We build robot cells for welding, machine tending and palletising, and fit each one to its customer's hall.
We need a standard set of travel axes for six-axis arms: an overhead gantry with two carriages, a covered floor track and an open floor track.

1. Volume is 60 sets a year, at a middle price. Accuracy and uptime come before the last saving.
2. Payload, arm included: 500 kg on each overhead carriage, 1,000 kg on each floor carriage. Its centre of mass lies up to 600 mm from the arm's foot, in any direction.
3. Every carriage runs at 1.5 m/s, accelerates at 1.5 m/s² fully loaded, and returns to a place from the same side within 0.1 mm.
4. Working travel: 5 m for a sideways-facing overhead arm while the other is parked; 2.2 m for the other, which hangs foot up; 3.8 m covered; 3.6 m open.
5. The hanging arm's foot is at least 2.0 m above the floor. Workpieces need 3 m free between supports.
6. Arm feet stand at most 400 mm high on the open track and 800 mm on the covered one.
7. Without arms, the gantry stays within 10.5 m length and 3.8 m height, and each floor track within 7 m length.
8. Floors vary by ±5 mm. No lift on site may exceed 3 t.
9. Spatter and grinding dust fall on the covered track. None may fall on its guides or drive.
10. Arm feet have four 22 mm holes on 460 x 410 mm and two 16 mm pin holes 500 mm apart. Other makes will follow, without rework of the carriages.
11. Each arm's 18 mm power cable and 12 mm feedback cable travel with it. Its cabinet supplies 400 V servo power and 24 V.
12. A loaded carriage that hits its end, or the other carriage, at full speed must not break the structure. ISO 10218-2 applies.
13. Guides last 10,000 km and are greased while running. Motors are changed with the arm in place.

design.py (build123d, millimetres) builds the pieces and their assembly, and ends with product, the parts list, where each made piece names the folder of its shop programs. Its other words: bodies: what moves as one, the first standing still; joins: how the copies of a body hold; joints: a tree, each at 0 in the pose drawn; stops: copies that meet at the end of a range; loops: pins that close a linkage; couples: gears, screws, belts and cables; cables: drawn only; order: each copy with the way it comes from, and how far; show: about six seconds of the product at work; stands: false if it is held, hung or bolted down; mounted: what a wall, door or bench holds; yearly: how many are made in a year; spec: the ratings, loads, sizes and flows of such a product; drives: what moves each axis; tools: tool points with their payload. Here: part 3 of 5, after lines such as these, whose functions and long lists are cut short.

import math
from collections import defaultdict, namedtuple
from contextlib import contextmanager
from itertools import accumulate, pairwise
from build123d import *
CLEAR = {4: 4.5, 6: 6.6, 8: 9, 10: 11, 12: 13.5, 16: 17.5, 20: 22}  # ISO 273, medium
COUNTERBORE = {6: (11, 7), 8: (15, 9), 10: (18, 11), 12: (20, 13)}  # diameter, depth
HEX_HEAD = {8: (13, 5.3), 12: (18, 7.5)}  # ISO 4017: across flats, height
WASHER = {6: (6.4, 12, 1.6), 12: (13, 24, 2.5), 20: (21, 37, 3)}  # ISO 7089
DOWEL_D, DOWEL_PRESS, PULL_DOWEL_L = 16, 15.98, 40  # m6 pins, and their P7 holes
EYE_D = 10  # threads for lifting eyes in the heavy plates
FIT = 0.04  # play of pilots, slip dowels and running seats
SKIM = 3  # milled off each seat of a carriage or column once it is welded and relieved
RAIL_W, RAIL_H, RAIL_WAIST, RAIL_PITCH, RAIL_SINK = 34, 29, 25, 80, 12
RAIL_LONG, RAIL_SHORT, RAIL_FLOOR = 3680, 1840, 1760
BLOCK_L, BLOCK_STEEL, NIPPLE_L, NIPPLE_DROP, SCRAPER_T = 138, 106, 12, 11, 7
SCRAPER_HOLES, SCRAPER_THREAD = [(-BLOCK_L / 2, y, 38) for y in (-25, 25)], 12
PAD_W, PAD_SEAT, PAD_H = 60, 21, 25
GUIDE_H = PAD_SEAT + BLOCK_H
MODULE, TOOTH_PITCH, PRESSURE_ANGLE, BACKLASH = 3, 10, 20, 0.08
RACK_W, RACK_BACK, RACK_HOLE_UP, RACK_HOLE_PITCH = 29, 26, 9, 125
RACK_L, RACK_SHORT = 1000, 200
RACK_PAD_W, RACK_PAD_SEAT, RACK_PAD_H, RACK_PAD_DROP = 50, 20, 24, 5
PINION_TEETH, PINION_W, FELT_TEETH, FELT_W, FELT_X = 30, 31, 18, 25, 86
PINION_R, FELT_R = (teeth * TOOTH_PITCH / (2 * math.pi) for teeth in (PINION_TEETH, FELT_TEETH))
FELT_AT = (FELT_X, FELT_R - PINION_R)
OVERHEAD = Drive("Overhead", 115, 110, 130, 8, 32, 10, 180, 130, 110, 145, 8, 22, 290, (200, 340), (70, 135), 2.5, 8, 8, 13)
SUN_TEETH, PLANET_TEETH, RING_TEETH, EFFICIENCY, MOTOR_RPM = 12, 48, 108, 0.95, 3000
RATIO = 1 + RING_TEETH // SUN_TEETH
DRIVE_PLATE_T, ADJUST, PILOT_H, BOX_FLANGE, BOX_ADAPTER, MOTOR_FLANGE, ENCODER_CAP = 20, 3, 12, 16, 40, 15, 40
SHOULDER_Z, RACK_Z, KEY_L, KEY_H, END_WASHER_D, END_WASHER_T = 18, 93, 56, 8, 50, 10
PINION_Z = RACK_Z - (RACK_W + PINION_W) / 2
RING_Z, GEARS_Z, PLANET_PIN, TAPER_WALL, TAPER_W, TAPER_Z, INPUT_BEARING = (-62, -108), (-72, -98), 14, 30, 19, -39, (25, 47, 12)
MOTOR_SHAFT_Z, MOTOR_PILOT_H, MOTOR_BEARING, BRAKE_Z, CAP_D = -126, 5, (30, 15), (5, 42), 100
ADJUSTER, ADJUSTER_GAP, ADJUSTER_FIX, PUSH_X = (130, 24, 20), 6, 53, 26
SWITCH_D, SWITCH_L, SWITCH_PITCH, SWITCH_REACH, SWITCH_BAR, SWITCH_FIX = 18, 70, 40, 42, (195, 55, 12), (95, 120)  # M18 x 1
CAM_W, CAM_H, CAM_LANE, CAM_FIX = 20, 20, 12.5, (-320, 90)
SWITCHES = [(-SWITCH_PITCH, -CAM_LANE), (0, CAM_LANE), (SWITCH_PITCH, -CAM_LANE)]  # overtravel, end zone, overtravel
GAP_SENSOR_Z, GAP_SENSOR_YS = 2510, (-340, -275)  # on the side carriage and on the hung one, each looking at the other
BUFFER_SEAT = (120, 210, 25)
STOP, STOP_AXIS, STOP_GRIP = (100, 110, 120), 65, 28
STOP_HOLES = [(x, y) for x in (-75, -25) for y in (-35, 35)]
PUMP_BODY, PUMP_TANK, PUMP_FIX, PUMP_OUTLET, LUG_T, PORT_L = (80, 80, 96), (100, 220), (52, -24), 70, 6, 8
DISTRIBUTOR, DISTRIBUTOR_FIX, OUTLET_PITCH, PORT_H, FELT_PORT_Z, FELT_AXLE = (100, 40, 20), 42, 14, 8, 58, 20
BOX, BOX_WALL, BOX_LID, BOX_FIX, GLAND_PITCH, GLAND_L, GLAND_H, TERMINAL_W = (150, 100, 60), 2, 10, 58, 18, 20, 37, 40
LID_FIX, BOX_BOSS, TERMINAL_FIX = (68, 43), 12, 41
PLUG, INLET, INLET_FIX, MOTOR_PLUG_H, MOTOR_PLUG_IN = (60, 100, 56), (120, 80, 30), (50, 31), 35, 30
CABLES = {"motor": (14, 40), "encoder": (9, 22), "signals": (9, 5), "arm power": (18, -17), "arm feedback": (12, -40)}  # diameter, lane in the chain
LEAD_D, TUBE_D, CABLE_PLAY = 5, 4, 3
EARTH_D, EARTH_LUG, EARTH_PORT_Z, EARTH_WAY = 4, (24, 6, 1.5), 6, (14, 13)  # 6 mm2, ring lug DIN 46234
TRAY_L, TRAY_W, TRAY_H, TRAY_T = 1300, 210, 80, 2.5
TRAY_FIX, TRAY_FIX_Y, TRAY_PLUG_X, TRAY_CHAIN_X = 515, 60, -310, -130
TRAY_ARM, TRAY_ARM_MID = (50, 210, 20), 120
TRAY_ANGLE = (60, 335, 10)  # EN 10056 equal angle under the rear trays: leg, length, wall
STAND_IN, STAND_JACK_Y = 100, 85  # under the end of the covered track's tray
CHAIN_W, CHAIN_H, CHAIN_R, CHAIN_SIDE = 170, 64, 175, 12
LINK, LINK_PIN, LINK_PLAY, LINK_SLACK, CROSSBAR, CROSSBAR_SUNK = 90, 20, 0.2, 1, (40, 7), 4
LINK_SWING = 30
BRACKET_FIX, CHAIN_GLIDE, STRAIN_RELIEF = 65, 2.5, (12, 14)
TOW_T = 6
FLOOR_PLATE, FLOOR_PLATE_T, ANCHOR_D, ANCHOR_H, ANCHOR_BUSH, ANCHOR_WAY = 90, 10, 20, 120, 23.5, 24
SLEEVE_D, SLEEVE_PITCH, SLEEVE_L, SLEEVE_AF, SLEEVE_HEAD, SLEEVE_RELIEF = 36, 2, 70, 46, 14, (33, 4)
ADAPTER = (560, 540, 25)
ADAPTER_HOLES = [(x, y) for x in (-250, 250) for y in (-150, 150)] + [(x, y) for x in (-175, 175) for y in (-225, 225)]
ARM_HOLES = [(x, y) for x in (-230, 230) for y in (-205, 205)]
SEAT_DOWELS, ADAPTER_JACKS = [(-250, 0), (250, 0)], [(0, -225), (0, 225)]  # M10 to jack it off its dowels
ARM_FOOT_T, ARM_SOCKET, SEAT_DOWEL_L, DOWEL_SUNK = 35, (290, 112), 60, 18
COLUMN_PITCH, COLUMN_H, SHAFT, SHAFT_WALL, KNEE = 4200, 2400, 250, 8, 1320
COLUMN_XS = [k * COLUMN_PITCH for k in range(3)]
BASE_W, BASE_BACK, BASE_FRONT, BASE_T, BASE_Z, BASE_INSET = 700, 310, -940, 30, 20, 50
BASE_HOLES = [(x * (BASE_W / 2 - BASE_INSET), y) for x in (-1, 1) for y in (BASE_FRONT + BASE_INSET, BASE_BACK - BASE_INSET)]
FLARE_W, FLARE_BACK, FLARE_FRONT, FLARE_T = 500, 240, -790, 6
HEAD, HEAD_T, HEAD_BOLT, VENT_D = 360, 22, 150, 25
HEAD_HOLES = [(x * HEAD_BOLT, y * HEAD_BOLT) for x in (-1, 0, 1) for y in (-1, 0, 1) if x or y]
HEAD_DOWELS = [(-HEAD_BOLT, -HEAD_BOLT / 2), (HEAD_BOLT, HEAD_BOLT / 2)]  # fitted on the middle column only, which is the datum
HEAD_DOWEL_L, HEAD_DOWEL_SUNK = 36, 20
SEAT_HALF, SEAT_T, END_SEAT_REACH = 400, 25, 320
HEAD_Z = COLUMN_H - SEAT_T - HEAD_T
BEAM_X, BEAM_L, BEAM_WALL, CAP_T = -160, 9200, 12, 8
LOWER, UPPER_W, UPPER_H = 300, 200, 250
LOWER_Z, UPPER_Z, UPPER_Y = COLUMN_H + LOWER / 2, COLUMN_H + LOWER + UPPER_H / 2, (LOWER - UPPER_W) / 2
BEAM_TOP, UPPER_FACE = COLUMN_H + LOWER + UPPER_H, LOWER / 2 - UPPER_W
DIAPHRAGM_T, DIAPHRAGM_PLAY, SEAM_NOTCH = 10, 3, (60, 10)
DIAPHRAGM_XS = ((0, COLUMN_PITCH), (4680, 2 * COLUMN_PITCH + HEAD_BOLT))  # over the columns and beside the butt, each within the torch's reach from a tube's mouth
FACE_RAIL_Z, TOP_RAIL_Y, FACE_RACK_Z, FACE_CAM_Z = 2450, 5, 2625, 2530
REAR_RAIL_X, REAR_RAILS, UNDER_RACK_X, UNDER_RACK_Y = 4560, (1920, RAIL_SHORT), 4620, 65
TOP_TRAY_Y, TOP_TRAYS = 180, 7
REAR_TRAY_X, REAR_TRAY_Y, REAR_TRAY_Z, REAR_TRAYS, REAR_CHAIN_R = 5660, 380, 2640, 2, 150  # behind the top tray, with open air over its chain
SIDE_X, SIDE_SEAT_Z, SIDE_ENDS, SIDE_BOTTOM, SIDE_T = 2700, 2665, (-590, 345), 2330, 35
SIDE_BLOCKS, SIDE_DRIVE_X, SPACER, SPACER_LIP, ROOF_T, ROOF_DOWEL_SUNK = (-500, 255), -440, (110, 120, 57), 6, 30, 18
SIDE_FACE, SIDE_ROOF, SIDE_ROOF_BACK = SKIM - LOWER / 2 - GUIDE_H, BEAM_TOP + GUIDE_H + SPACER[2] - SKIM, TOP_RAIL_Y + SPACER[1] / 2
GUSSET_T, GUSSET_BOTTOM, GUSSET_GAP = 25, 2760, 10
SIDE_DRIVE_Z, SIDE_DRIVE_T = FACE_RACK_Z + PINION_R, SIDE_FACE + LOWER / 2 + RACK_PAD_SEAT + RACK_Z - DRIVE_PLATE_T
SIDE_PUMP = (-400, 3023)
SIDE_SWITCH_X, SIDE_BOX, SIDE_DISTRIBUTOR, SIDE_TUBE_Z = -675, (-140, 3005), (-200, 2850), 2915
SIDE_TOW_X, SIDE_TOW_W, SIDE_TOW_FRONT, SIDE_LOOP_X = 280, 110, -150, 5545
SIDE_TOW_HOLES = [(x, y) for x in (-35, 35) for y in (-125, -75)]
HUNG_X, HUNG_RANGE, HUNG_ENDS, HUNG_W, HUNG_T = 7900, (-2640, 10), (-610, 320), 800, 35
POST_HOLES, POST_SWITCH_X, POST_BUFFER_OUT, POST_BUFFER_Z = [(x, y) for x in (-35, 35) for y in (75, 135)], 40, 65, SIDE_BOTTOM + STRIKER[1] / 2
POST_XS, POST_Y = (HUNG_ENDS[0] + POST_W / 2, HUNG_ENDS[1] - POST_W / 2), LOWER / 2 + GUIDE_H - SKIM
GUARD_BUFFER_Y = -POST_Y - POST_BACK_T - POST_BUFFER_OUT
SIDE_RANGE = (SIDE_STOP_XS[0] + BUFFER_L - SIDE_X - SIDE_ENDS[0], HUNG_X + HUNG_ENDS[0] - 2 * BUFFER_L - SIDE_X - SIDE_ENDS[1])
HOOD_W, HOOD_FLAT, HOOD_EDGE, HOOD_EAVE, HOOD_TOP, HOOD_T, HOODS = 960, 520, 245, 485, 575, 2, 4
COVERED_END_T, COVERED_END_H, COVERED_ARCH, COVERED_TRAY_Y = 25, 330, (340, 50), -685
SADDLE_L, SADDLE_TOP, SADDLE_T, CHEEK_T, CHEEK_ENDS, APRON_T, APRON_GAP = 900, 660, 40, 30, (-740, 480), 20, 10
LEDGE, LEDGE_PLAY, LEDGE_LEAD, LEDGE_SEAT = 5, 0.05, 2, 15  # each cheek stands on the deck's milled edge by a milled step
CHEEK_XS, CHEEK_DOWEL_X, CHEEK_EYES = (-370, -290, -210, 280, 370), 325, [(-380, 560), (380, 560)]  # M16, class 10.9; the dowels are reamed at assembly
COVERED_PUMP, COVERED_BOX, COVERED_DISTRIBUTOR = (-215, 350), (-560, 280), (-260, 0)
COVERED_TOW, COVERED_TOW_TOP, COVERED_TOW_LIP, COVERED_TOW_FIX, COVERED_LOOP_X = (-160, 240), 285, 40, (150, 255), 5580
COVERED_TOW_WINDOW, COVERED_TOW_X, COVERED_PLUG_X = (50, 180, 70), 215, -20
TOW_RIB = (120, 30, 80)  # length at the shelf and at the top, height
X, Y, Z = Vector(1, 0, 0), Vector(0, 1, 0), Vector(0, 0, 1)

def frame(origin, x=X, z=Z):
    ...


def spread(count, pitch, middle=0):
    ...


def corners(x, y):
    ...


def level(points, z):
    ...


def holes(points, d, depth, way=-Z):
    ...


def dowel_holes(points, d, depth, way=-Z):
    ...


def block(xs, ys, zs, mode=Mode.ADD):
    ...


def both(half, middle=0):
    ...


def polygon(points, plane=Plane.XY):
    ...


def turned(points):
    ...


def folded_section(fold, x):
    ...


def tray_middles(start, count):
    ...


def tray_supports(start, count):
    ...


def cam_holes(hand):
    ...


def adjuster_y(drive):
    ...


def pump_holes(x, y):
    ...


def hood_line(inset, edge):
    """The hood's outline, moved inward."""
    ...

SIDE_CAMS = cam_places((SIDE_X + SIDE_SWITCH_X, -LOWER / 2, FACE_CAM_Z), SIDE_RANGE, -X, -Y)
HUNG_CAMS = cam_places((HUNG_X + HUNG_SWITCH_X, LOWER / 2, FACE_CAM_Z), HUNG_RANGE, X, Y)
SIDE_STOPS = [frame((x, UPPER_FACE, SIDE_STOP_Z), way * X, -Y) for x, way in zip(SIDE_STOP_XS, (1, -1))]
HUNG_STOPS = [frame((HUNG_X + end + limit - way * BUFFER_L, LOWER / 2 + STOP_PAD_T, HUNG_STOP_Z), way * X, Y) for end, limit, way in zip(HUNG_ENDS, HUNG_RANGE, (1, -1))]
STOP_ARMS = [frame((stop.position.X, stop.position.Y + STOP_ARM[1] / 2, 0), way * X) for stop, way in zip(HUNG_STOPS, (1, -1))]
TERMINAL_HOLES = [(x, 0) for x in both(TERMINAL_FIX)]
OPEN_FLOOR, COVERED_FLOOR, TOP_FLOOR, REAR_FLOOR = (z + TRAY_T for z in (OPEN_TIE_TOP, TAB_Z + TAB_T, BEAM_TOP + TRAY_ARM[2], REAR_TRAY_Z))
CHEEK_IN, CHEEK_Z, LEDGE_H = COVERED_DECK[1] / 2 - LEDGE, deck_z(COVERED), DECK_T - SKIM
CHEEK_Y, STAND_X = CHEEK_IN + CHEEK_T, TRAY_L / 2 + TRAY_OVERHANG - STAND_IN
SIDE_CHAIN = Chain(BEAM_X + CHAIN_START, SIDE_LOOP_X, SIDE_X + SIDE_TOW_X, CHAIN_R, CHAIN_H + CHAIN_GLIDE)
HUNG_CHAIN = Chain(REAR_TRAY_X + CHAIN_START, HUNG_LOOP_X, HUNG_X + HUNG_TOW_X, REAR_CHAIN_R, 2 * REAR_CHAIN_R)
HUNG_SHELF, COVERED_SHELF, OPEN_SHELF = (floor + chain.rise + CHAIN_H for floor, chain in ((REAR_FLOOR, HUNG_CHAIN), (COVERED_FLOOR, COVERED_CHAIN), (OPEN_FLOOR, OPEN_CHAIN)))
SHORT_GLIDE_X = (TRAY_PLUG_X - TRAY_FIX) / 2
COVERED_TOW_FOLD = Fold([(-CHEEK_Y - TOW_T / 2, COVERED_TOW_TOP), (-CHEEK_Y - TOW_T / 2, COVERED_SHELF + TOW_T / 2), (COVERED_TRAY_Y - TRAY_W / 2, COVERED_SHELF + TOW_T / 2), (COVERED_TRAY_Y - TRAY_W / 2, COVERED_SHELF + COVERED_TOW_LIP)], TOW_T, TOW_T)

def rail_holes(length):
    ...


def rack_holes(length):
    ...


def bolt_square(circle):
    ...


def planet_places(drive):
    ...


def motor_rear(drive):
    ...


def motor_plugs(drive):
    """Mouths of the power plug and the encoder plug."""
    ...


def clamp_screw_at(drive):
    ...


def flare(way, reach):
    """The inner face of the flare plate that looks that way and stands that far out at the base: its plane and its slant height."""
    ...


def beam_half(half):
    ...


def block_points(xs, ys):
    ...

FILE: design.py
def make_saddle_cheek(near):
    """Lying flat: y is the height, and the face that looks to the tray is up."""
    with BuildPart() as plate:
        block(CHEEK_ENDS if near else both(SADDLE_L / 2), (CHEEK_Z, SADDLE_TOP - SADDLE_T), (0, CHEEK_T))
        (inner, way), depth = (0, 1) if near else (CHEEK_T, -1), LEDGE + LEDGE_PLAY
        ledge = [(0, 0), (LEDGE_H, 0), (LEDGE_H, depth), (LEDGE_LEAD, depth), (0, depth + LEDGE_LEAD)]
        extrude(polygon([(CHEEK_Z + y, inner + way * z) for y, z in ledge], Plane.YZ), SADDLE_L, both=True, mode=Mode.SUBTRACT)
        holes(level(CHEEK_EYES, CHEEK_T), EYE_D, CHEEK_T)
        holes([(x, CHEEK_Z + LEDGE_H / 2, CHEEK_T) for x in CHEEK_XS], CLEAR[16], CHEEK_T)
        dowel_holes([(CHEEK_DOWEL_X, CHEEK_Z + LEDGE_H / 2, CHEEK_T - inner)], DOWEL_PRESS, CHEEK_T, -way * Z)
        if near:
            holes([(x, COVERED_TOW_FIX[1], CHEEK_T) for x in both(COVERED_TOW_FIX[0], sum(COVERED_TOW) / 2)], 8, CHEEK_T)
            holes(level(pump_holes(*COVERED_PUMP), CHEEK_T) + [(COVERED_BOX[0], y, CHEEK_T) for y in both(BOX_FIX, COVERED_BOX[1])], 6, CHEEK_T)
    return plate.part


def make_saddle_apron():
    """Braces the saddle's corners, and closes its ends round the hood's shoulders."""
    half, top = CHEEK_IN, SADDLE_TOP - SADDLE_T
    arch = hood_line(-APRON_GAP, HOOD_EDGE)[1:-1]
    with BuildPart() as plate:
        extrude(polygon([(-half, top), (-half, arch[0][1]), *arch, (half, arch[0][1]), (half, top)]), APRON_T, dir=Z)
    return plate.part


def make_covered_tow():
    start, end, width = COVERED_TOW_WINDOW
    with BuildPart() as tow:
        extrude(folded_section(COVERED_TOW_FOLD, COVERED_TOW[0]), COVERED_TOW[1] - COVERED_TOW[0], dir=X)
        with BuildSketch(Plane.XY.offset(COVERED_SHELF)):
            with Locations(((start + end) / 2, COVERED_TRAY_Y - width / 2 + 5)):
                RectangleRounded(end - start, width, 15)
        extrude(amount=TOW_T, mode=Mode.SUBTRACT)
        holes([(x, -CHEEK_Y, COVERED_TOW_FIX[1]) for x in both(COVERED_TOW_FIX[0], sum(COVERED_TOW) / 2)], CLEAR[8], TOW_T, -Y)
        for x, d in ((COVERED_TOW_X, CLEAR[6]), (COVERED_PLUG_X, 6)):
            holes([(x, y, COVERED_SHELF + TOW_T) for y in both(TRAY_FIX_Y, COVERED_TRAY_Y)], d, TOW_T)
    return tow.part


def make_tow_rib():
    foot, top, height = TOW_RIB
    with BuildPart() as rib:
        extrude(polygon([(-foot, 0), (0, 0), (0, height), (-top, height)]), TOW_T, dir=Z)
    return rib.part


def drum(a, b, d):
    a, b = Vector(a), Vector(b)
    with BuildPart() as body:
        with BuildSketch(Plane(a, z_dir=b - a)):
            Circle(d / 2)
        extrude(amount=(b - a).length)
        fillet(body.edges().filter_by(GeomType.CIRCLE), min(d / 9, (b - a).length / 4))
    return body.part


def limb(*rows):
    """A casting through rows of (middle, width along y, depth)."""
    way = Vector(rows[-1][0]) - Vector(rows[0][0])
    with BuildPart() as body:
        for middle, width, depth in rows:
            with BuildSketch(Plane(middle, x_dir=Y, z_dir=(way.X, 0, way.Z))):
                RectangleRounded(width, depth, 0.32 * min(width, depth))
        loft()
    return body.part


def arm_foot(width, socket, turn=0):
    """The base, turned as it lies on its adapter, with the cable socket at that angle."""
    with BuildPart() as foot:
        with BuildSketch():
            RectangleRounded(ADAPTER[0], ADAPTER[1] - 40, 30)
        extrude(amount=ARM_FOOT_T)
        turned([(0, 0), (width / 2, 0), (width / 2, 90), (0.45 * width, 150), (0, 150)])
        with Locations(Rot(0, 0, socket - turn) * Pos(0, 0, 10)):
            Box(ARM_SOCKET[0], 180, ARM_SOCKET[1] + 25, align=(Align.MIN, Align.CENTER, Align.MIN))
        holes(level(ARM_HOLES, ARM_FOOT_T), CLEAR[20], ARM_FOOT_T)
        holes(level(SEAT_DOWELS, 0), DOWEL_D + FIT, ARM_FOOT_T - 10, Z)
    return Rot(0, 0, turn) * foot.part


def make_floor_arm():
    with BuildPart() as arm:
        add(arm_foot(500, 0))
        add(drum((0, 0, 140), (0, 0, 260), 470))  # turret
        add(limb(((-30, 0, 230), 340, 380), ((-170, 20, 400), 290, 400), ((-310, 30, 560), 250, 300)))
        add(drum((-325, -135, 540), (-325, 190, 540), 350))  # shoulder
        add(drum((-325, 170, 540), (-325, 420, 540), 210))
        add(drum((-325, -290, 540), (-325, -110, 540), 330))  # lower arm
        add(limb(((-325, -205, 540), 150, 300), ((-320, -205, 850), 160, 265), ((-305, -200, 1200), 140, 205), ((-290, -200, 1460), 130, 220)))
        add(drum((-290, -275, 1460), (-290, -115, 1460), 250))
        add(drum((-290, -130, 1460), (-290, 140, 1460), 300))  # elbow
        add(drum((-290, 120, 1460), (-290, 330, 1460), 190))
        add(limb(((-300, 5, 1450), 220, 240), ((-370, 0, 1600), 230, 280), ((-420, 0, 1720), 200, 220)))
        add(drum((-590, 0, 1700), (-330, 0, 1700), 270))
        add(limb(((-370, 0, 1705), 230, 210), ((-170, 0, 1705), 215, 190)))  # wrist motors
        add(drum((-1130, 0, 1700), (-560, 0, 1700), 150))  # forearm
        add(drum((-1200, 0, 1700), (-1080, 0, 1700), 205))
        add(limb(((-1180, 0, 1700), 160, 150), ((-1300, 0, 1695), 170, 115), ((-1470, 0, 1695), 200, 170)))
        add(drum((-1467, -125, 1695), (-1467, 125, 1695), 205))  # wrist
        add(drum((-1610, 0, 1690), (-1500, 0, 1690), 165))
        add(drum((-130, -200, 550), (345, -200, 550), 225))  # balancer
        add(drum((-330, -200, 550), (-110, -200, 550), 70))
        add(limb(((110, -110, 215), 120, 170), ((225, -170, 360), 110, 110), ((285, -200, 540), 130, 120)))
    return arm.part


def make_side_arm():
    """x points down and z away from the beam."""
    with BuildPart() as arm:
        add(arm_foot(460, 180, 90))
        add(drum((0, 0, 140), (0, 0, 250), 430))  # turret
        add(limb(((30, -10, 240), 390, 420), ((60, -55, 430), 400, 520), ((125, -70, 720), 350, 420), ((165, -70, 940), 290, 290)))
        add(drum((180, -235, 830), (180, 120, 830), 330))  # shoulder
        add(drum((200, 100, 830), (200, 260, 830), 300))  # lower arm
        add(limb(((-50, 185, 500), 80, 110), ((60, 185, 640), 95, 150), ((200, 185, 830), 120, 230)))
        add(limb(((215, 185, 830), 130, 260), ((235, 190, 1130), 130, 195), ((255, 180, 1400), 115, 180), ((290, 170, 1630), 110, 200)))
        add(drum((290, 100, 1630), (290, 240, 1630), 240))
        add(drum((290, -110, 1630), (290, 115, 1630), 270))  # elbow
        add(drum((290, -330, 1630), (290, -90, 1630), 200))
        add(limb(((290, 0, 1650), 200, 220), ((480, 0, 1720), 220, 280)))
        add(limb(((380, 0, 1820), 210, 190), ((520, 0, 1670), 235, 250), ((660, 0, 1510), 170, 170)))
        add(drum((620, 0, 1545), (1090, 0, 1080), 115))  # forearm
        add(limb(((1060, 0, 1110), 100, 100), ((1160, 0, 1020), 150, 125), ((1260, 0, 935), 175, 150)))
        add(drum((1260, -105, 935), (1260, 105, 935), 185))  # wrist
        add(drum((1280, 0, 930), (1450, 0, 915), 115))
        add(limb(((1445, 0, 700), 110, 50), ((1445, 0, 1110), 110, 56)))  # twin gripper
        for z in (735, 1075):
            add(drum((1450, 0, z), (1560, 0, z), 125))
    return arm.part


def make_hung_arm():
    """x is the way that the arm looks, z points down."""
    with BuildPart() as arm:
        add(arm_foot(420, 180, -90))
        add(drum((0, 0, 140), (0, 0, 230), 390))  # turret
        add(limb(((0, 0, 200), 300, 320), ((70, 0, 340), 300, 340), ((150, 0, 490), 240, 240)))
        add(drum((160, -170, 470), (160, 130, 470), 270))  # shoulder
        add(drum((170, 110, 470), (170, 225, 470), 220))  # lower arm
        add(limb(((-90, 175, 310), 80, 100), ((210, 172, 560), 95, 170), ((480, 168, 940), 100, 170), ((715, 160, 1285), 90, 150)))
        add(drum((715, 85, 1285), (715, 210, 1285), 190))
        add(drum((720, -90, 1285), (720, 100, 1285), 215))  # elbow
        add(drum((720, -110, 1240), (900, -110, 1205), 125))
        add(limb(((720, 0, 1285), 160, 180), ((760, 0, 1450), 170, 200)))
        add(drum((580, 0, 1470), (900, 0, 1410), 175))
        add(drum((880, 0, 1412), (1620, 0, 1260), 115))  # forearm
        add(limb(((1590, 0, 1266), 95, 95), ((1750, 0, 1234), 120, 100), ((1880, 0, 1207), 140, 130)))
        add(drum((1880, -85, 1207), (1880, 85, 1207), 165))  # wrist
        add(drum((1900, 0, 1203), (2060, 0, 1171), 105))
    return arm.part


# ================================================================ layout: where each copy goes, in the order of assembly
PLACES, BODIES, NAMED = defaultdict(list), defaultdict(list, ground=[]), defaultdict(list)
JOINS, JOINTS, LOOPS, COUPLES, DRIVES, STOPS, TOOLS, CABLE_RUNS, ORDER = ([] for _ in range(9))
CHAINS = {}
open_bodies, open_groups = ["ground"], [ORDER]


@contextmanager
def on(body):
    open_bodies.append(body)
    yield
    open_bodies.pop()


@contextmanager
def bench(name):
    """What is put inside is built aside, and goes in as "@name"."""
    open_groups.append([])
    yield
    steps = open_groups.pop()
    open_groups[-1].append({"group": name, "steps": steps})


def put(piece, *places):
    first = len(PLACES[piece]) + 1
    PLACES[piece] += places
    names = [f"{piece}-{first + k}" for k in range(len(places))]
    BODIES[open_bodies[-1]] += names
    return names


def step(names, *moves):
    """The moves lead from its place outward."""
    way = {"path": [list(move) for move in moves]} if len(moves) > 1 else {"from": list(moves[0].normalized()), "travel": moves[0].length} if moves else {}
    open_groups[-1].append({"put": names, **way})


def fit(piece, place, *moves, weld=()):
    name = put(piece, place)[0]
    step([name], *moves)
    JOINS.extend([name, other, "weld"] for other in weld)
    return name


def out(place, distance=1, way=Z):
    """One of a frame's directions, in the product."""
    return (place * Pos(way * distance)).position - place.position


def fasten(piece, place, points, way=Z, travel=120):
    """Screws, washers or nuts on those points of a frame, with their heads toward way."""
    names = put(piece, *[place * Location(Plane(point, z_dir=way)) for point in points])
    step(names, out(place, travel, way))
    return names


def point(place, at):
    return (place * Pos(at)).position


def join(names, other, kind):
    JOINS.extend([name, other, kind] for name in names)


def in_row(lengths, start):
    return [(length, start + sum(lengths[:k]) + length / 2) for k, length in enumerate(lengths)]


def bends(place, points, d):
    """A cable's points and directions along straight runs, with bends of 3.5 diameters' radius."""
    points = [(place * Pos(point)).position for point in points]
    ways = [(b - a).normalized() for a, b in zip(points, points[1:])]
    run = [(points[0], ways[0])]
    for corner, before, after in zip(points[1:], ways, ways[1:]):
        lead = 3.5 * d * math.tan(math.radians(before.get_angle(after)) / 2)
        run += [(corner - before * lead, before), (corner + after * lead, after)]
    return [[open_bodies[-1], list(point), list(way)] for point, way in [*run, (points[-1], ways[-1])]]


def lead(place, points):
    CABLE_RUNS.append({"d": LEAD_D, "finish": "black rubber", "through": bends(place, points, LEAD_D)})


def grease_line(place, points):
    CABLE_RUNS.append({"d": TUBE_D, "finish": "#d9d2b8 plastic", "through": bends(place, points, TUBE_D)})


def chain_turns(chain):
    """The angle from link to link in the loop, and how far the loop swings past the half turn before the upper run."""
    return 2 * math.asin(LINK / (2 * chain.radius)), math.acos(chain.rise / (2 * chain.radius))


def link_count(chain):
    over = chain_turns(chain)[1]
    return round((2 * chain.loop - chain.fixed - chain.moving - 2 * BRACKET_FIX + (math.pi + 2 * over - 2 * math.sin(over)) * chain.radius) / LINK)


def link_headings(chain, travel=0):
    """Of each link, with the carriage that far along: the loop rolls on until the last pin meets the moving end."""
    (bend, over), start = chain_turns(chain), (chain.loop + travel / 2 - chain.fixed) / LINK
    rolled = lambda links: (max(links + 0.5, 0) ** 2 - max(links - 0.5, 0) ** 2) / 2 * bend  # mean turn of a link that far into a bend
    for _ in range(12):
        headings = [rolled(k - start) - 2 * rolled(k - start - (math.pi + over) / bend) + rolled(k - start - (math.pi + 2 * over) / bend) for k in range(link_count(chain) - 1)]
        headings.append(math.pi - math.asin(chain.rise / LINK - sum(map(math.sin, headings))))
        start += ((chain.moving + travel - chain.fixed) / LINK - sum(map(math.cos, headings))) / 2
    return headings


def link_angles(chain, travel=0):
    return [math.degrees(after - before) for before, after in pairwise([0, *link_headings(chain, travel)])]


def link_places(chain):
    """The links, then the moving end's bracket, in the tray's frame."""
    headings = link_headings(chain)
    pins = accumulate((Vector(math.cos(h), 0, math.sin(h)) * LINK for h in headings), initial=Vector(chain.fixed + BRACKET_FIX, 0, CHAIN_H / 2))
    return [Pos(pin) * Rot(0, -math.degrees(h), 0) for pin, h in zip(pins, [*headings, math.pi])]


def plug_x(chain):
    return chain.fixed - TRAY_CHAIN_X + TRAY_PLUG_X

def chain_cables(axis, place, routes, feeds=None):
    """The five cables from the connector through the chain, and on along their routes on the carriage."""
    chain, tray, first = CHAINS[axis]
    *links, bracket = (tray * link for link in link_places(chain))
    for name, (d, lane) in CABLES.items():
        socket = (plug_x(chain) + PLUG[0] / 2 + PORT_L, lane, CHAIN_H / 2)
        with on("ground"):
            through = bends(tray, [*(feeds[name] if feeds else [socket]), (chain.fixed + first * LINK, lane, CHAIN_H / 2)], d)
        through += [[f"{axis} link {k + 1}", list(point(links[k], (LINK / 2, lane, 0))), list(out(links[k], way=X))] for k in range(first, len(links), 2)]
        mouth = point(place.inverse() * bracket, (LINK, lane, 0))
        CABLE_RUNS.append({"d": d, "finish": "black rubber", "through": through + bends(place, [mouth, *routes[name](mouth.Y, mouth.Z)], d)})


# ---------------------------------------------------------------- sub-assemblies that all axes share
def level_on_floor(group, points, feet):
    """Floor plates, and the weldment on its levelling screws; the lock nuts are drawn tight once it is level. feet() welds it, and gives the height of their seats."""
    NAMED["mounted"] += fasten("Floor plate", Location(), level(points, 0))
    with bench(group):
        top = feet()
        for k, (x, y) in enumerate(points, 1):
            with bench(name := f"{group} foot {k}"):
                fit("Levelling screw", Pos(x, y, FLOOR_PLATE_T))
                fit("Lock nut", Pos(x, y, top), Z * -SLEEVE_L)
            step([f"@{name}"], Z * 120)
    step([f"@{group}"], Z * 600)


def anchor_down(points):
    """The frame stands in line and is its own template: the 22 drill goes through the hollow screws, and the anchors are bonded in."""
    NAMED["mounted"] += fasten("Anchor", Location(), level(points, ANCHOR_H))
    top = FLOOR_PLATE_T + SLEEVE_L + SLEEVE_HEAD
    fasten("Washer M20", Location(), level(points, top), travel=40)
    fasten("Nut M20", Location(), level(points, top + WASHER[20][2]), travel=40)


def weld_pads(kind, place, lengths, start, tubes):
    for length, x in in_row(lengths, start):
        at = place * Pos(x, 0, 0)
        fit(f"{kind} {length}", at, out(at, 100, -Z if kind == "Rack pad" else Z), weld=tubes(at.position.X, length))


def lay_rails(place, lengths, start, kind="Rail"):
    for length, x in in_row(lengths, start):
        fit(f"{kind} {length}", place * Pos(x, 0, PAD_SEAT), out(place, 60))
        fasten("Screw M8x30", place * Pos(x, 0, PAD_SEAT), level(rail_holes(length), RAIL_H - RAIL_SINK), travel=80)


def lay_racks(place, lengths, start):
    racks = []
    for length, x in in_row(lengths, start):
        at = place * Pos(x, 0, 0)
        racks.append((at.position.X, fit(f"Rack {length}", at, out(place, -60))))
        fasten("Screw M8x35", at, level(rack_holes(length), COUNTERBORE[8][1] - RACK_W), -Z, 60)
    return racks


def ball_block(place):
    return put("Guide block", place)


def roller_block(place):
    with bench(name := f"roller block {len(PLACES['Roller block']) + 1}"):
        fit("Roller block", place)
        fit("Scraper", place, out(place, -30, X))
        fasten("Screw M4x16", place * Pos(-SCRAPER_T, 0, 0), SCRAPER_HOLES, -X, 30)
    return [f"@{name}"]


def run_on_blocks(place, xs, end, kind=ball_block):
    """Two blocks, their nipples toward each other, slid over that end of the rail."""
    for x, way in sorted(zip(xs, (1, -1)), key=lambda item: -abs(item[0] - end)):
        at = frame((x, place.position.Y, place.position.Z), way * X, out(place)) * Pos(0, 0, PAD_SEAT)
        step(kind(at), X * (end - x + math.copysign(BLOCK_L, end - x)), out(place, 300))


def fit_cams(cams, at=Location()):
    for hand, place in cams:
        fit("Cam" if hand > 0 else "Mirrored cam", at * place, out(place, 50))
        fasten("Screw M6x25", at * place, level(cam_holes(hand), CAM_H - COUNTERBORE[6][1]), travel=40)


def fit_switches(place, screw, grip):
    """Returns their plugs, from left to right."""
    fit("Switch bar", place, out(place, 50))
    fasten(screw, place, [(x, 0, -grip) for x in SWITCH_FIX], -Z, 60)
    fasten("Switch", place, level(SWITCHES, 0), travel=-100)
    return sorted((point(place, plug) for plug in level(SWITCHES, SWITCH_REACH - SWITCH_L)), key=lambda plug: plug.X)


def fit_stop(place):
    with bench(name := f"stop {len(PLACES['Stop block']) + 1}"):
        fit("Stop block", place)
        buffer = fasten("Buffer", place, [(0, 0, STOP_AXIS)], X, 40)[0]
    step([f"@{name}"], out(place, 200))
    fasten("Screw M12x40", place, level(STOP_HOLES, STOP_GRIP), travel=150)
    return buffer


def stand_long_tray(at):
    with bench("long tray"):
        fit("Tray stand", at * Pos(STAND_X, 0, 0))
        for k, y in enumerate(both(STAND_JACK_Y), 1):
            with bench(name := f"tray jack {k}"):
                fit("Bolt M8x40", at * frame((STAND_X, y, HEX_HEAD[8][1] - at.position.Z), X, -Z))
                fasten("Nut M8", at, [(STAND_X, y, -TRAY_ARM[2])], -Z, -30)
            step([f"@{name}"], Z * -30)
        fit("Long tray", at, Z * 50)
        fasten("Button screw M6x12", at, [(STAND_X, y, TRAY_T) for y in both(TRAY_FIX_Y)], travel=110)
    step(["@long tray"], Z * 400)


def lay_trays(place, start, pieces, fixed_in, nuts=(TRAY_PLUG_X, TRAY_CHAIN_X), glides=False):
    """The tray that holds the chain's fixed end gets clinch nuts; glides: rails up to that end."""
    for k, (piece, x) in enumerate(zip(pieces, tray_middles(start, len(pieces)))):
        at = place * Pos(x, 0, 0)
        if k == fixed_in:
            with bench(name := f"{piece.lower()} {len(PLACES[piece]) + 1}"):
                tray = fit(piece, at)
                join(fasten("Clinch nut M6", at, [(dx, y, 0) for dx in nuts for y in both(TRAY_FIX_Y)], -Z, 20), tray, "press")
            step([f"@{name}"], Z * 400)
        elif piece == "Long tray":
            stand_long_tray(at)
        else:
            fit(piece, at, Z * 400)
        railed = lambda dx: glides and (k < fixed_in or k == fixed_in and dx < 0)
        if railed(-TRAY_FIX):
            rail, middle = ("Glide rail", 0) if k < fixed_in else ("Short glide rail", SHORT_GLIDE_X)
            for side in (-1, 1):
                fit(rail, at * frame((middle, 0, TRAY_T), side * X), Z * 120)
        fasten("Button screw M6x12", at, [(dx, y, TRAY_T * (1 + railed(dx))) for dx, y in corners(TRAY_FIX, TRAY_FIX_Y)], travel=110)


def fit_earth(place, route):
    """A screw of its own bonds the tray and the frame under it, on bare metal."""
    length, barrel, thickness = EARTH_LUG
    fit("Earth lug", place, out(place, 80))
    fasten("Button screw M6x12", place, [(0, 0, thickness)], travel=80)
    CABLE_RUNS.append({"d": EARTH_D, "finish": "#8db51e plastic", "through": bends(place, [(length, 0, barrel / 2), *route], EARTH_D)})


def fit_connector(place, screw):
    fit("Connector", place, out(place, 100))
    fasten(screw, place, [(0, y, LUG_T) for y in both(TRAY_FIX_Y)], travel=80)


def fit_supply(chain, tray, lift=0):
    """The connector before the chain's fixed end, lifted where it stands on glide rails, and its earth wire."""
    gap = TRAY_FIX + TRAY_PLUG_X
    fit_connector(tray * Pos(plug_x(chain), 0, lift), "Button screw M6x16")
    fit_earth(tray * Pos(plug_x(chain) - gap, 0, 0), [(gap - PLUG[0] / 2 - PORT_L, 0, lift + EARTH_PORT_Z)])


def fit_chain(axis, chain, tray, travel):
    """tray: the frame of the tray's floor."""
    *links, bracket = (tray * link for link in link_places(chain))
    swing = max(math.degrees(chain_turns(chain)[0]), LINK_SWING) + LINK_SLACK
    back = swing if chain.rise < 2 * chain.radius else LINK_SLACK  # a gliding chain bends both ways
    first = max(link_headings(chain, travel[0]).count(0) - 1, 0)
    names, body = put("Chain fixed end", links[0]) + put("Chain link", *links[:first]), "ground"
    for k, (link, angle) in list(enumerate(zip(links, link_angles(chain)), 1))[first:]:
        name = f"{axis} link {k}"
        JOINTS.append({"name": name, "type": "hinge", "on": body, "moves": name, "at": list(link.position), "axis": [0, -1, 0], "range": [-back * (body != "ground") - angle, swing - angle], "limp": True})
        with on(body := name):
            names += put("Chain link", link)
    with on(f"{axis} carriage"):
        names += put("Chain moving end", bracket)
    LOOPS.append({"between": [body, f"{axis} carriage"], "at": list(bracket.position), "axis": [0, -1, 0]})
    open_groups[-1].extend({"put": [name], "in_place": "threaded"} for name in names)  # the chain comes snapped together and is unrolled into its tray
    fasten("Button screw M6x16", tray, [(chain.fixed, y, CROSSBAR[1]) for y in both(TRAY_FIX_Y)], travel=80)
    CHAINS[axis] = chain, tray, first


def tow_chain(axis, grip=TOW_T, screw="Button screw M6x12"):
    chain, tray, _ = CHAINS[axis]
    fasten(screw, tray, [(chain.moving, y, chain.rise + CHAIN_H + grip) for y in both(TRAY_FIX_Y)], travel=30)


def fit_pump(place, screw="Screw M6x16"):
    fit("Grease pump", place, out(place, 60))
    fasten(screw, place, level(pump_holes(0, 0), LUG_T), travel=120)


def fit_distributor(place):
    fit("Distributor", place, out(place, 60))
    fasten("Screw M6x30", place, [(x, 0, DISTRIBUTOR[2]) for x in both(DISTRIBUTOR_FIX)], travel=50)


def fit_junction_box(place, screw="Screw M6x16"):
    fit("Junction box", place, out(place, 80))
    fasten(screw, place, [(0, y, LUG_T) for y in both(BOX_FIX)], travel=80)
    fit("Terminal strip", place, out(place, 80))
    fasten("Screw M4x10", place, level(TERMINAL_HOLES, BOX_BOSS + BOX_WALL), travel=70)
    fit("Junction box lid", place, out(place, 40))
    fasten("Screw M4x16", place, level(corners(*LID_FIX), BOX[2]), travel=30)


def fit_dowels(place, points, length, holder):
    """A round pin, and a diamond pin whose lands stand across the line between the two."""
    first, second = map(Vector, points)
    pins = put(f"Dowel {DOWEL_D}x{length}", place * Pos(first)) + put(f"Diamond pin {DOWEL_D}x{length}", place * frame(second, second - first))
    step(pins, out(place, 40))
    join(pins, holder, "press")


def seat_adapter(place):
    """place: the carriage's milled face."""
    fit_dowels(place, level(SEAT_DOWELS, -DOWEL_SUNK), SEAT_DOWEL_L, NAMED["seat"][-1])
    fit("Arm adapter", place, out(place, 80))
    fasten("Screw M12x30", place, level(ADAPTER_HOLES, ADAPTER[2] - COUNTERBORE[12][1]), travel=100)

def seat_arm(place, piece, turn=0):
    seat_adapter(place)
    top = place * Pos(0, 0, ADAPTER[2])
    fit(piece, top * Rot(0, 0, turn), out(place, 60))
    for hole in level(ARM_HOLES, ARM_FOOT_T):
        fasten("Screw M20x55", top, [hole], travel=60)


def build_drive(axis, drive, place, rack_x, plugs=0):
    """Gearbox, pinion and motor on their plate, with the hinges that follow the axis; plugs: how far the motor is turned."""
    size, carriage, way = drive.name, open_bodies[-1], list(out(place))
    phase = lambda x, r: Rot(0, 0, -math.degrees((rack_x - place.position.X + x) % TOOTH_PITCH / r))
    turned_place, motor_face, rear = place * phase(0, PINION_R), -drive.box_l, motor_rear(drive)
    felt_place, per_mm = place * Pos(*FELT_AT), math.degrees(1 / PINION_R)

    def hinge(name, parent, at):
        JOINTS.append({"name": f"{axis} {name}", "type": "hinge", "on": parent, "moves": f"{axis} {name}", "at": list(at.position), "axis": way})
        return on(f"{axis} {name}")

    def follow(name, ratio, *between):
        COUPLES.append({"follows": f"{axis} {name}", "drive": axis, "ratio": ratio, "between": list(between), "unit": True})

    with bench(f"{axis} drive"):
        gearbox = [put(f"{size} {piece}", place)[0] for piece in ("gearbox front", "ring gear", "gearbox adapter", "shaft seal")]
        gearbox += put(f"{size} output bearing", place, place * Pos(0, 0, TAPER_Z - TAPER_W) * Rot(180, 0, 0)) + put(f"{size} input bearing", place * Pos(0, 0, RING_Z[1]))
        with hinge("pinion", carriage, place):
            gearbox += (carrier := put(f"{size} planet carrier", turned_place))
        for k, pin in enumerate(planet_places(drive), 1):
            with hinge(f"planet {k}", f"{axis} pinion", turned_place * pin):
                gearbox += put(f"{size} planet", turned_place * pin)
            follow(f"planet {k}", -per_mm * RING_TEETH / PLANET_TEETH, gearbox[-1], gearbox[1])
        with hinge("rotor", carriage, place):
            gearbox += put(f"{size} sun shaft", place)
        follow("rotor", per_mm * RATIO, gearbox[-1], gearbox[-2])
        step(gearbox)
        fit(f"{size} drive plate", place, out(place, 120))
        fasten(f"Screw M{drive.bolt}x25", place, level(bolt_square(drive.circle), DRIVE_PLATE_T - COUNTERBORE[drive.bolt][1]))
        with on(f"{axis} pinion"):
            fit(f"{size} pinion spacer", turned_place * Pos(0, 0, SHOULDER_Z), out(place, 100))
            fit(f"{size} key", turned_place, out(turned_place, 60, Y))
            pinion = fit(f"{size} pinion", turned_place, out(place, 60))
            join(carrier, pinion, "press")
            fit("End washer", place * Pos(0, 0, PINION_Z + PINION_W), out(place, 40))
            fasten("Countersunk screw M12x35", place, [(0, 0, PINION_Z + PINION_W + END_WASHER_T)], travel=50)
        felt = put("Felt pinion axle", felt_place)
        with hinge("felt pinion", carriage, felt_place):
            felt += put("Felt pinion", felt_place * phase(FELT_X, FELT_R))
        step(felt, out(place, 100))
        motor = [put(f"{size} {piece}", place * Rot(0, 0, plugs))[0] for piece in ("motor housing", "stator", "brake")] + put(f"{size} encoder", place * Pos(0, 0, rear))
        motor += put(f"{size} motor bearing", place * Pos(0, 0, motor_face - 4), place * Pos(0, 0, rear + BRAKE_Z[1] + 4 + MOTOR_BEARING[1]))
        with on(f"{axis} rotor"):
            motor += put(f"{size} rotor", place)
            step(motor, out(place, -100))
            fasten("Screw M6x16", place, [clamp_screw_at(drive)], X, drive.motor)
        JOINS.append([motor[-1], gearbox[-1], "clamp"])
        fasten(f"Screw M{drive.motor_bolt}x35", place, level(bolt_square(drive.motor_circle), motor_face - MOTOR_FLANGE), -Z, drive.motor_l)
    force = drive.torque * RATIO * EFFICIENCY / (PINION_R / 1000)
    DRIVES.append({"joint": axis, "by": [motor[1], motor[-1]], "rated": round(force, -1), "peak": round(3 * force, -1), "speed": MOTOR_RPM / 60 / RATIO * PINION_TEETH * TOOTH_PITCH, "brake": True})
    NAMED[axis, "mesh"] = [(f"{axis} pinion", per_mm, pinion, place.position.X), (f"{axis} felt pinion", math.degrees(1 / FELT_R), felt[1], felt_place.position.X)]


def clamp_drive(drive, place, side=-1):
    """Clamp bolts, class 10.9, and backlash adjuster; side -1: the bolts come from the motor's side."""
    face, way = DRIVE_PLATE_T * (side > 0), Z * side
    fasten("Washer M12", place, level(corners(*drive.clamps), face), way, 40)
    fasten("Bolt M12x40", place, level(corners(*drive.clamps), face + side * WASHER[12][2]), way, 45)
    at = place * Pos(0, adjuster_y(drive), 0)
    fit("Adjuster", at, out(place, 40, way))
    fasten("Screw M8x35", at, [(x, 0, face) for x in both(ADJUSTER_FIX)], way, 40)
    fasten("Bolt M8x40", at, [(0, ADJUSTER[1] / 2, DRIVE_PLATE_T / 2)], Y, 45)  # pulls
    fasten("Nut M8", at, [(PUSH_X, ADJUSTER[1] / 2, DRIVE_PLATE_T / 2)], Y, 20)
    fasten("Bolt M8x40", at, [(PUSH_X, 40 - ADJUSTER[1] / 2 - ADJUSTER_GAP, DRIVE_PLATE_T / 2)], Y, 45)  # pushes


def declare_axis(axis, seat, travel, racks, buffers, strikers, payload):
    JOINTS.insert(0, {"name": axis, "type": "slide", "on": "ground", "moves": f"{axis} carriage", "at": list(seat.position), "axis": [1, 0, 0], "range": list(travel)})
    STOPS.extend({"joint": axis, "at": at, "between": [striker, buffer]} for at, striker, buffer in zip(travel, strikers, buffers))
    TOOLS.append({"on": NAMED["seat"][-1], "at": list(seat.position), "payload_kg": payload})
    for joint, ratio, wheel, x in NAMED[axis, "mesh"]:
        COUPLES.append({"follows": joint, "drive": axis, "ratio": ratio, "between": [wheel, min(racks, key=lambda rack: abs(rack[0] - x))[1]], "unit": True})


def glands(middle):
    return spread(5, GLAND_PITCH, middle)


# ---------------------------------------------------------------- overhead gantry
def weld_column(at):
    base = fit("Column base", at * Pos(0, 0, BASE_Z))
    shaft = fit("Column shaft", at * Pos(0, 0, BASE_Z + BASE_T), Z * 100, weld=[base])
    head = fit("Column head", at * Pos(0, 0, HEAD_Z), Z * 100, weld=[shaft])
    right = Location(flare(X, FLARE_W / 2)[0])
    left = Location(flare(-X, FLARE_W / 2)[0]) * Pos(0, 0, FLARE_T) * Rot(0, 180, 0)
    sides = [fit("Flare side", at * place, way * 200, weld=[base, shaft]) for place, way in ((right, X), (left, -X))]
    for piece, way, reach in (("Flare front", -Y, -FLARE_FRONT), ("Flare back", Y, FLARE_BACK)):
        fit(piece, at * Location(flare(way, reach)[0]), way * 200, weld=[base, shaft, *sides])
    if at.position.X == COLUMN_PITCH:
        fit_dowels(at, level(HEAD_DOWELS, HEAD_Z + HEAD_T - HEAD_DOWEL_SUNK), HEAD_DOWEL_L, head)
    return BASE_Z + BASE_T


def build_beam():
    middle = BEAM_X + BEAM_L / 2
    front, top, rear = frame((middle, -LOWER / 2, FACE_RAIL_Z), X, -Y), frame((middle, TOP_RAIL_Y, BEAM_TOP)), frame((REAR_RAIL_X + sum(REAR_RAILS) / 2, LOWER / 2, FACE_RAIL_Z), -X, Y)
    face_rack, face_racks = frame((middle, -LOWER / 2 - RACK_PAD_SEAT, FACE_RACK_Z), -X, Y), [RACK_SHORT] + [RACK_L] * (BEAM_L // RACK_L)
    under_rack, under_racks = frame((UNDER_RACK_X + 1.5 * RACK_L, UNDER_RACK_Y, COLUMN_H - RACK_PAD_SEAT), -X, Z), [RACK_L] * 3
    rear_start, rear_joint = -sum(REAR_RAILS) / 2, (REAR_RAILS[0] - REAR_RAILS[1]) / 2
    halves = lambda tubes: lambda x, length: [tube for half, tube in enumerate(tubes) if x - length / 2 < beam_half(half)[1] and x + length / 2 > beam_half(half)[0]]
    with bench("beam"):
        lower, upper = [], []
        for half, name in enumerate(("left", "right")):
            with bench(f"{name} tube"):
                lower.append(fit(f"Lower tube {name}", Pos(0, 0, LOWER_Z)))
                for x, mouth, way in zip(DIAPHRAGM_XS[half], beam_half(half), (-1, 1)):  # fillet-welded to all four walls
                    fit("Diaphragm", frame((x - DIAPHRAGM_T / 2, 0, LOWER_Z - DIAPHRAGM_PLAY / 2), Y, X), X * (mouth - x + way * 50), weld=lower[-1:])
            step([f"@{name} tube"], *([X * 100] if half else []))
        JOINS.append([*lower, "weld"])
        for half, name in enumerate(("left", "right")):
            upper.append(fit(f"Upper tube {name}", Pos(0, UPPER_Y, UPPER_Z), Z * 300, weld=[lower[half], *upper]))
        for half, way in enumerate((-1, 1)):
            for piece, y, z, tubes in (("Lower cap", 0, LOWER_Z, lower), ("Upper cap", UPPER_Y, UPPER_Z, upper)):
                fit(piece, frame((middle + way * BEAM_L / 2, y, z), Y, way * X), way * X * 50, weld=[tubes[half]])
        for x in COLUMN_XS:
            fit("Beam seat" if x else "Beam end seat", Pos(x, 0, COLUMN_H - SEAT_T), Z * -50, weld=halves(lower)(x, 2 * SEAT_HALF))
        for place, tubes in ((front, lower), (top, upper)):
            weld_pads("Rail pad", place, [RAIL_SHORT] * (BEAM_L // RAIL_SHORT), -BEAM_L / 2, halves(tubes))
        weld_pads("Rail pad", rear, REAR_RAILS, rear_start, halves(lower))
        weld_pads("Rack pad", face_rack, face_racks, -BEAM_L / 2, halves(lower))
        weld_pads("Rack pad", under_rack, under_racks, -1.5 * RACK_L, halves(lower))
        for x in tray_supports(BEAM_X, TOP_TRAYS):
            fit("Tray arm", Pos(x, TOP_TRAY_Y - TRAY_ARM_MID, BEAM_TOP), Z * 50, weld=halves(upper)(x, TRAY_ARM[0]))
        for x in tray_supports(REAR_TRAY_X, REAR_TRAYS):
            fit("Tray angle", frame((x + TRAY_ANGLE[0] / 2, LOWER / 2, REAR_TRAY_Z), -X, -Z), Y * 50, weld=lower[1:])
        for place, arm in zip(HUNG_STOPS, STOP_ARMS):
            pad = fit("Stop pad", place, Y * 50, weld=lower[1:])
            fit("Stop arm", arm, Y * 50, weld=[pad])
    step(["@beam"], Z * 200)
    for front_row in (False, True):
        points = [(x + dx, y) for x in COLUMN_XS for dx, y in HEAD_HOLES if (y < 0) == front_row]
        fasten("Washer M20", Location(), level(points, HEAD_Z), -Z, 150)
        fasten("Screw M20x45", Location(), level(points, HEAD_Z - WASHER[20][2]), -Z, 150)
    anchor_down([(x + dx, y) for x in COLUMN_XS for dx, y in BASE_HOLES])
    lay_rails(front, [RAIL_LONG, RAIL_SHORT, RAIL_LONG], -BEAM_L / 2)
    lay_rails(top, [RAIL_SHORT, RAIL_LONG, RAIL_LONG], -BEAM_L / 2)
    lay_rails(rear, REAR_RAILS[:1], rear_start)
    racks = lay_racks(face_rack, face_racks, -BEAM_L / 2), lay_racks(under_rack, under_racks, -1.5 * RACK_L)
    with on("side carriage"):
        run_on_blocks(front, [SIDE_X + x for x in SIDE_BLOCKS], BEAM_X + BEAM_L)
        run_on_blocks(top, [SIDE_X + x for x in SIDE_BLOCKS], BEAM_X + BEAM_L)
    with on("hung carriage"):
        run_on_blocks(front, [HUNG_X + x for x in POST_XS], BEAM_X + BEAM_L)
        run_on_blocks(rear, [HUNG_X + x for x in POST_XS], rear.position.X - rear_joint)
    lay_rails(rear, REAR_RAILS[1:], rear_joint)  # the blocks come on and off where this length lies
    fit_cams(SIDE_CAMS + HUNG_CAMS)
    lay_trays(Pos(0, REAR_TRAY_Y, REAR_TRAY_Z), REAR_TRAY_X, ["Tray"] * REAR_TRAYS, 0)
    fit_supply(HUNG_CHAIN, tray := Pos(0, REAR_TRAY_Y, REAR_FLOOR))
    fit_chain("hung", HUNG_CHAIN, tray, HUNG_RANGE)
    return racks


def build_side_carriage(racks, neighbour):
    at = Pos(SIDE_X, 0, 0)
    plate, face = at * frame((0, SIDE_FACE, 0), X, -Y), SIDE_FACE - SIDE_T
    drive = at * frame((SIDE_DRIVE_X, SIDE_FACE - SIDE_DRIVE_T - DRIVE_PLATE_T, SIDE_DRIVE_Z), -X, Y)
    seat, roof_top = at * frame((0, face + SKIM, SIDE_SEAT_Z), X, -Y), SIDE_ROOF + ROOF_T
    sensor = Vector(SIDE_ENDS[1] - BUFFER_SEAT[2], GAP_SENSOR_YS[0], GAP_SENSOR_Z)
    buffers = [fit_stop(place) for place in SIDE_STOPS]
    lay_trays(Pos(0, TOP_TRAY_Y, BEAM_TOP + TRAY_ARM[2]), BEAM_X, ["Trough"] * TOP_TRAYS, 0)
    fit_supply(SIDE_CHAIN, tray := Pos(0, TOP_TRAY_Y, TOP_FLOOR))
    fit_chain("side", SIDE_CHAIN, tray, SIDE_RANGE)
    with on("side carriage"):
        for x in SIDE_BLOCKS:
            fit("Block spacer", at * Pos(x, TOP_RAIL_Y, BEAM_TOP + GUIDE_H), Z * 100)
        with bench("side carriage"):
            NAMED["seat"].append(front := fit("Side plate", plate))
            roof = fit("Side roof", at * Pos(0, 0, SIDE_ROOF), Z * 50, weld=[front])
            gussets = [fit("Side gusset", at * frame((x, 0, 0), Y, X), way * 50, weld=[front, roof]) for x, way in ((SIDE_ENDS[0], -X), (SIDE_ENDS[1] - GUSSET_T, X))]
            fit("Buffer seat", at * frame((sensor.X, face, 0), Y, X), Y * -50, weld=[front])
            guard_buffer = fasten("Buffer", at, [(SIDE_ENDS[1], GUARD_BUFFER_Y, POST_BUFFER_Z)], X, 40)[0]
            fasten("Gap sensor", at, [sensor], X, -100)
            build_drive("side", OVERHEAD, drive, racks[-1][0])
            step(["@side drive"], Y * -150)
            clamp_drive(OVERHEAD, drive)
            switches = fit_switches(at * frame((SIDE_SWITCH_X, SIDE_FACE, FACE_CAM_Z), X, Y), "Screw M6x45", SIDE_T)
            fit_distributor(at * frame((SIDE_DISTRIBUTOR[0], SIDE_FACE, SIDE_DISTRIBUTOR[1]), -X, Y))
        step(["@side carriage"], Z * 12, Y * -500)
        fasten("Screw M10x35", plate, level(block_points(SIDE_BLOCKS, [FACE_RAIL_Z]), SIDE_T - SKIM - COUNTERBORE[10][1]), travel=60)
        fasten("Screw M10x90", at, level(block_points(SIDE_BLOCKS, [TOP_RAIL_Y]), roof_top - COUNTERBORE[10][1]))
        join(fasten("Pull dowel", at, [(x, TOP_RAIL_Y, SIDE_ROOF + SKIM - ROOF_DOWEL_SUNK) for x in SIDE_BLOCKS], travel=60), roof, "press")
        fit("Side tow plate", at * Pos(SIDE_TOW_X, 0, roof_top), Z * 50)
        fasten("Screw M8x25", at * Pos(SIDE_TOW_X, 0, 0), level(SIDE_TOW_HOLES, roof_top + TOW_T), travel=50)
        tow_chain("side")
        fit_pump(plate * Pos(*SIDE_PUMP, SIDE_T))
        fit_junction_box(plate * Pos(*SIDE_BOX, SIDE_T))
        seat_arm(seat, "Side arm", -90)
        declare_axis("side", seat, SIDE_RANGE, racks, [buffers[0], neighbour], [gussets[0], guard_buffer], 500)

        # wiring and grease lines
        power, feedback = (point(at.inverse() * drive, mouth) for mouth in motor_plugs(OVERHEAD))
        over, gland_x, wall, arm_y = roof_top + 11, SIDE_BOX[0] - BOX[0] / 2 - GLAND_L, face - GLAND_H, face + SKIM - ADAPTER[2] - ARM_SOCKET[1]
        terminal, zs = SIDE_BOX[0] - TERMINAL_W / 2, glands(SIDE_BOX[1])
        onto_roof = lambda y, z, x, front_y: [(SIDE_TOW_X - 90, y, z), (SIDE_TOW_X - 170, y, over), (x, y, over), (x, front_y, over)]
        to_motor = lambda x, plug, height: lambda y, z: [*onto_roof(y, z, x, face - 55), (x, face - 55, height), (plug.X, plug.Y, height), plug]
        to_arm = lambda x: lambda y, z: [*onto_roof(y, z, x, arm_y), (x, arm_y, SIDE_SEAT_Z + ARM_SOCKET[0])]
        chain_cables("side", at, {"motor": to_motor(-560, power, 2880), "encoder": to_motor(-535, feedback, 2905), "arm power": to_arm(-15), "arm feedback": to_arm(25),
                                            "signals": lambda y, z: [*onto_roof(y, z, gland_x - 50, wall), (gland_x - 50, wall, zs[4]), (terminal, wall, zs[4])]})
        for k, plug in enumerate(plug - at.position for plug in switches[::-1]):
            turn, low = gland_x - 25 - 10 * k, 2945 + 8 * k
            lead(at, [(terminal, wall, zs[k]), (turn - 45, wall, zs[k]), (turn - 80, wall, low), (plug.X, wall, low), (plug.X, wall, plug.Z), plug])
        lead(at, [(terminal, wall, zs[3]), (SIDE_PUMP[0] + PUMP_BODY[0] / 2 + PORT_L, wall, zs[3])])
        plug = sensor - X * (SWITCH_L - SWITCH_REACH)
        lead(at, [(terminal + TERMINAL_W, wall, SIDE_BOX[1]), (plug.X - 150, wall, SIDE_BOX[1]), (plug.X - 24, plug.Y, SIDE_BOX[1]), plug - X * 24, plug])
        (x0, z0), back, reach = SIDE_DISTRIBUTOR, SIDE_FACE + PORT_H, DISTRIBUTOR[1] / 2 + PORT_L
        outlets, nipples = spread(5, OUTLET_PITCH, x0), [x + way * (BLOCK_L / 2 + NIPPLE_L) for x, way in zip(SIDE_BLOCKS, (1, -1))]
        grease_line(at, [(SIDE_PUMP[0], face - PUMP_OUTLET, z) for z in (SIDE_PUMP[1] - PUMP_BODY[1] / 2 - PORT_L, SIDE_TUBE_Z)] + [(SIDE_PUMP[0], back, SIDE_TUBE_Z), (x0, back, SIDE_TUBE_Z), (x0, back, z0 + reach)])
        nipple_z, felt = BEAM_TOP + GUIDE_H - NIPPLE_DROP, point(at.inverse() * drive, (FELT_X, FELT_AT[1] + FELT_AXLE / 2, FELT_PORT_Z))
        for x, end in zip(outlets[::4], nipples):
            grease_line(at, [(x, back, z0 - reach), (x, back, z0 - 60), (x, back + 50, z0 - 60), (x, back + 50, nipple_z), (x, TOP_RAIL_Y, nipple_z), (end, TOP_RAIL_Y, nipple_z)])
        for x, end in zip(outlets[2:4], nipples):
            grease_line(at, [(x, back, z0 - reach), (x, back, FACE_RAIL_Z), (end, back, FACE_RAIL_Z)])
        grease_line(at, [(outlets[1], back, z0 - reach), (outlets[1], back, z0 - 100), (felt.X, back, z0 - 100), felt])
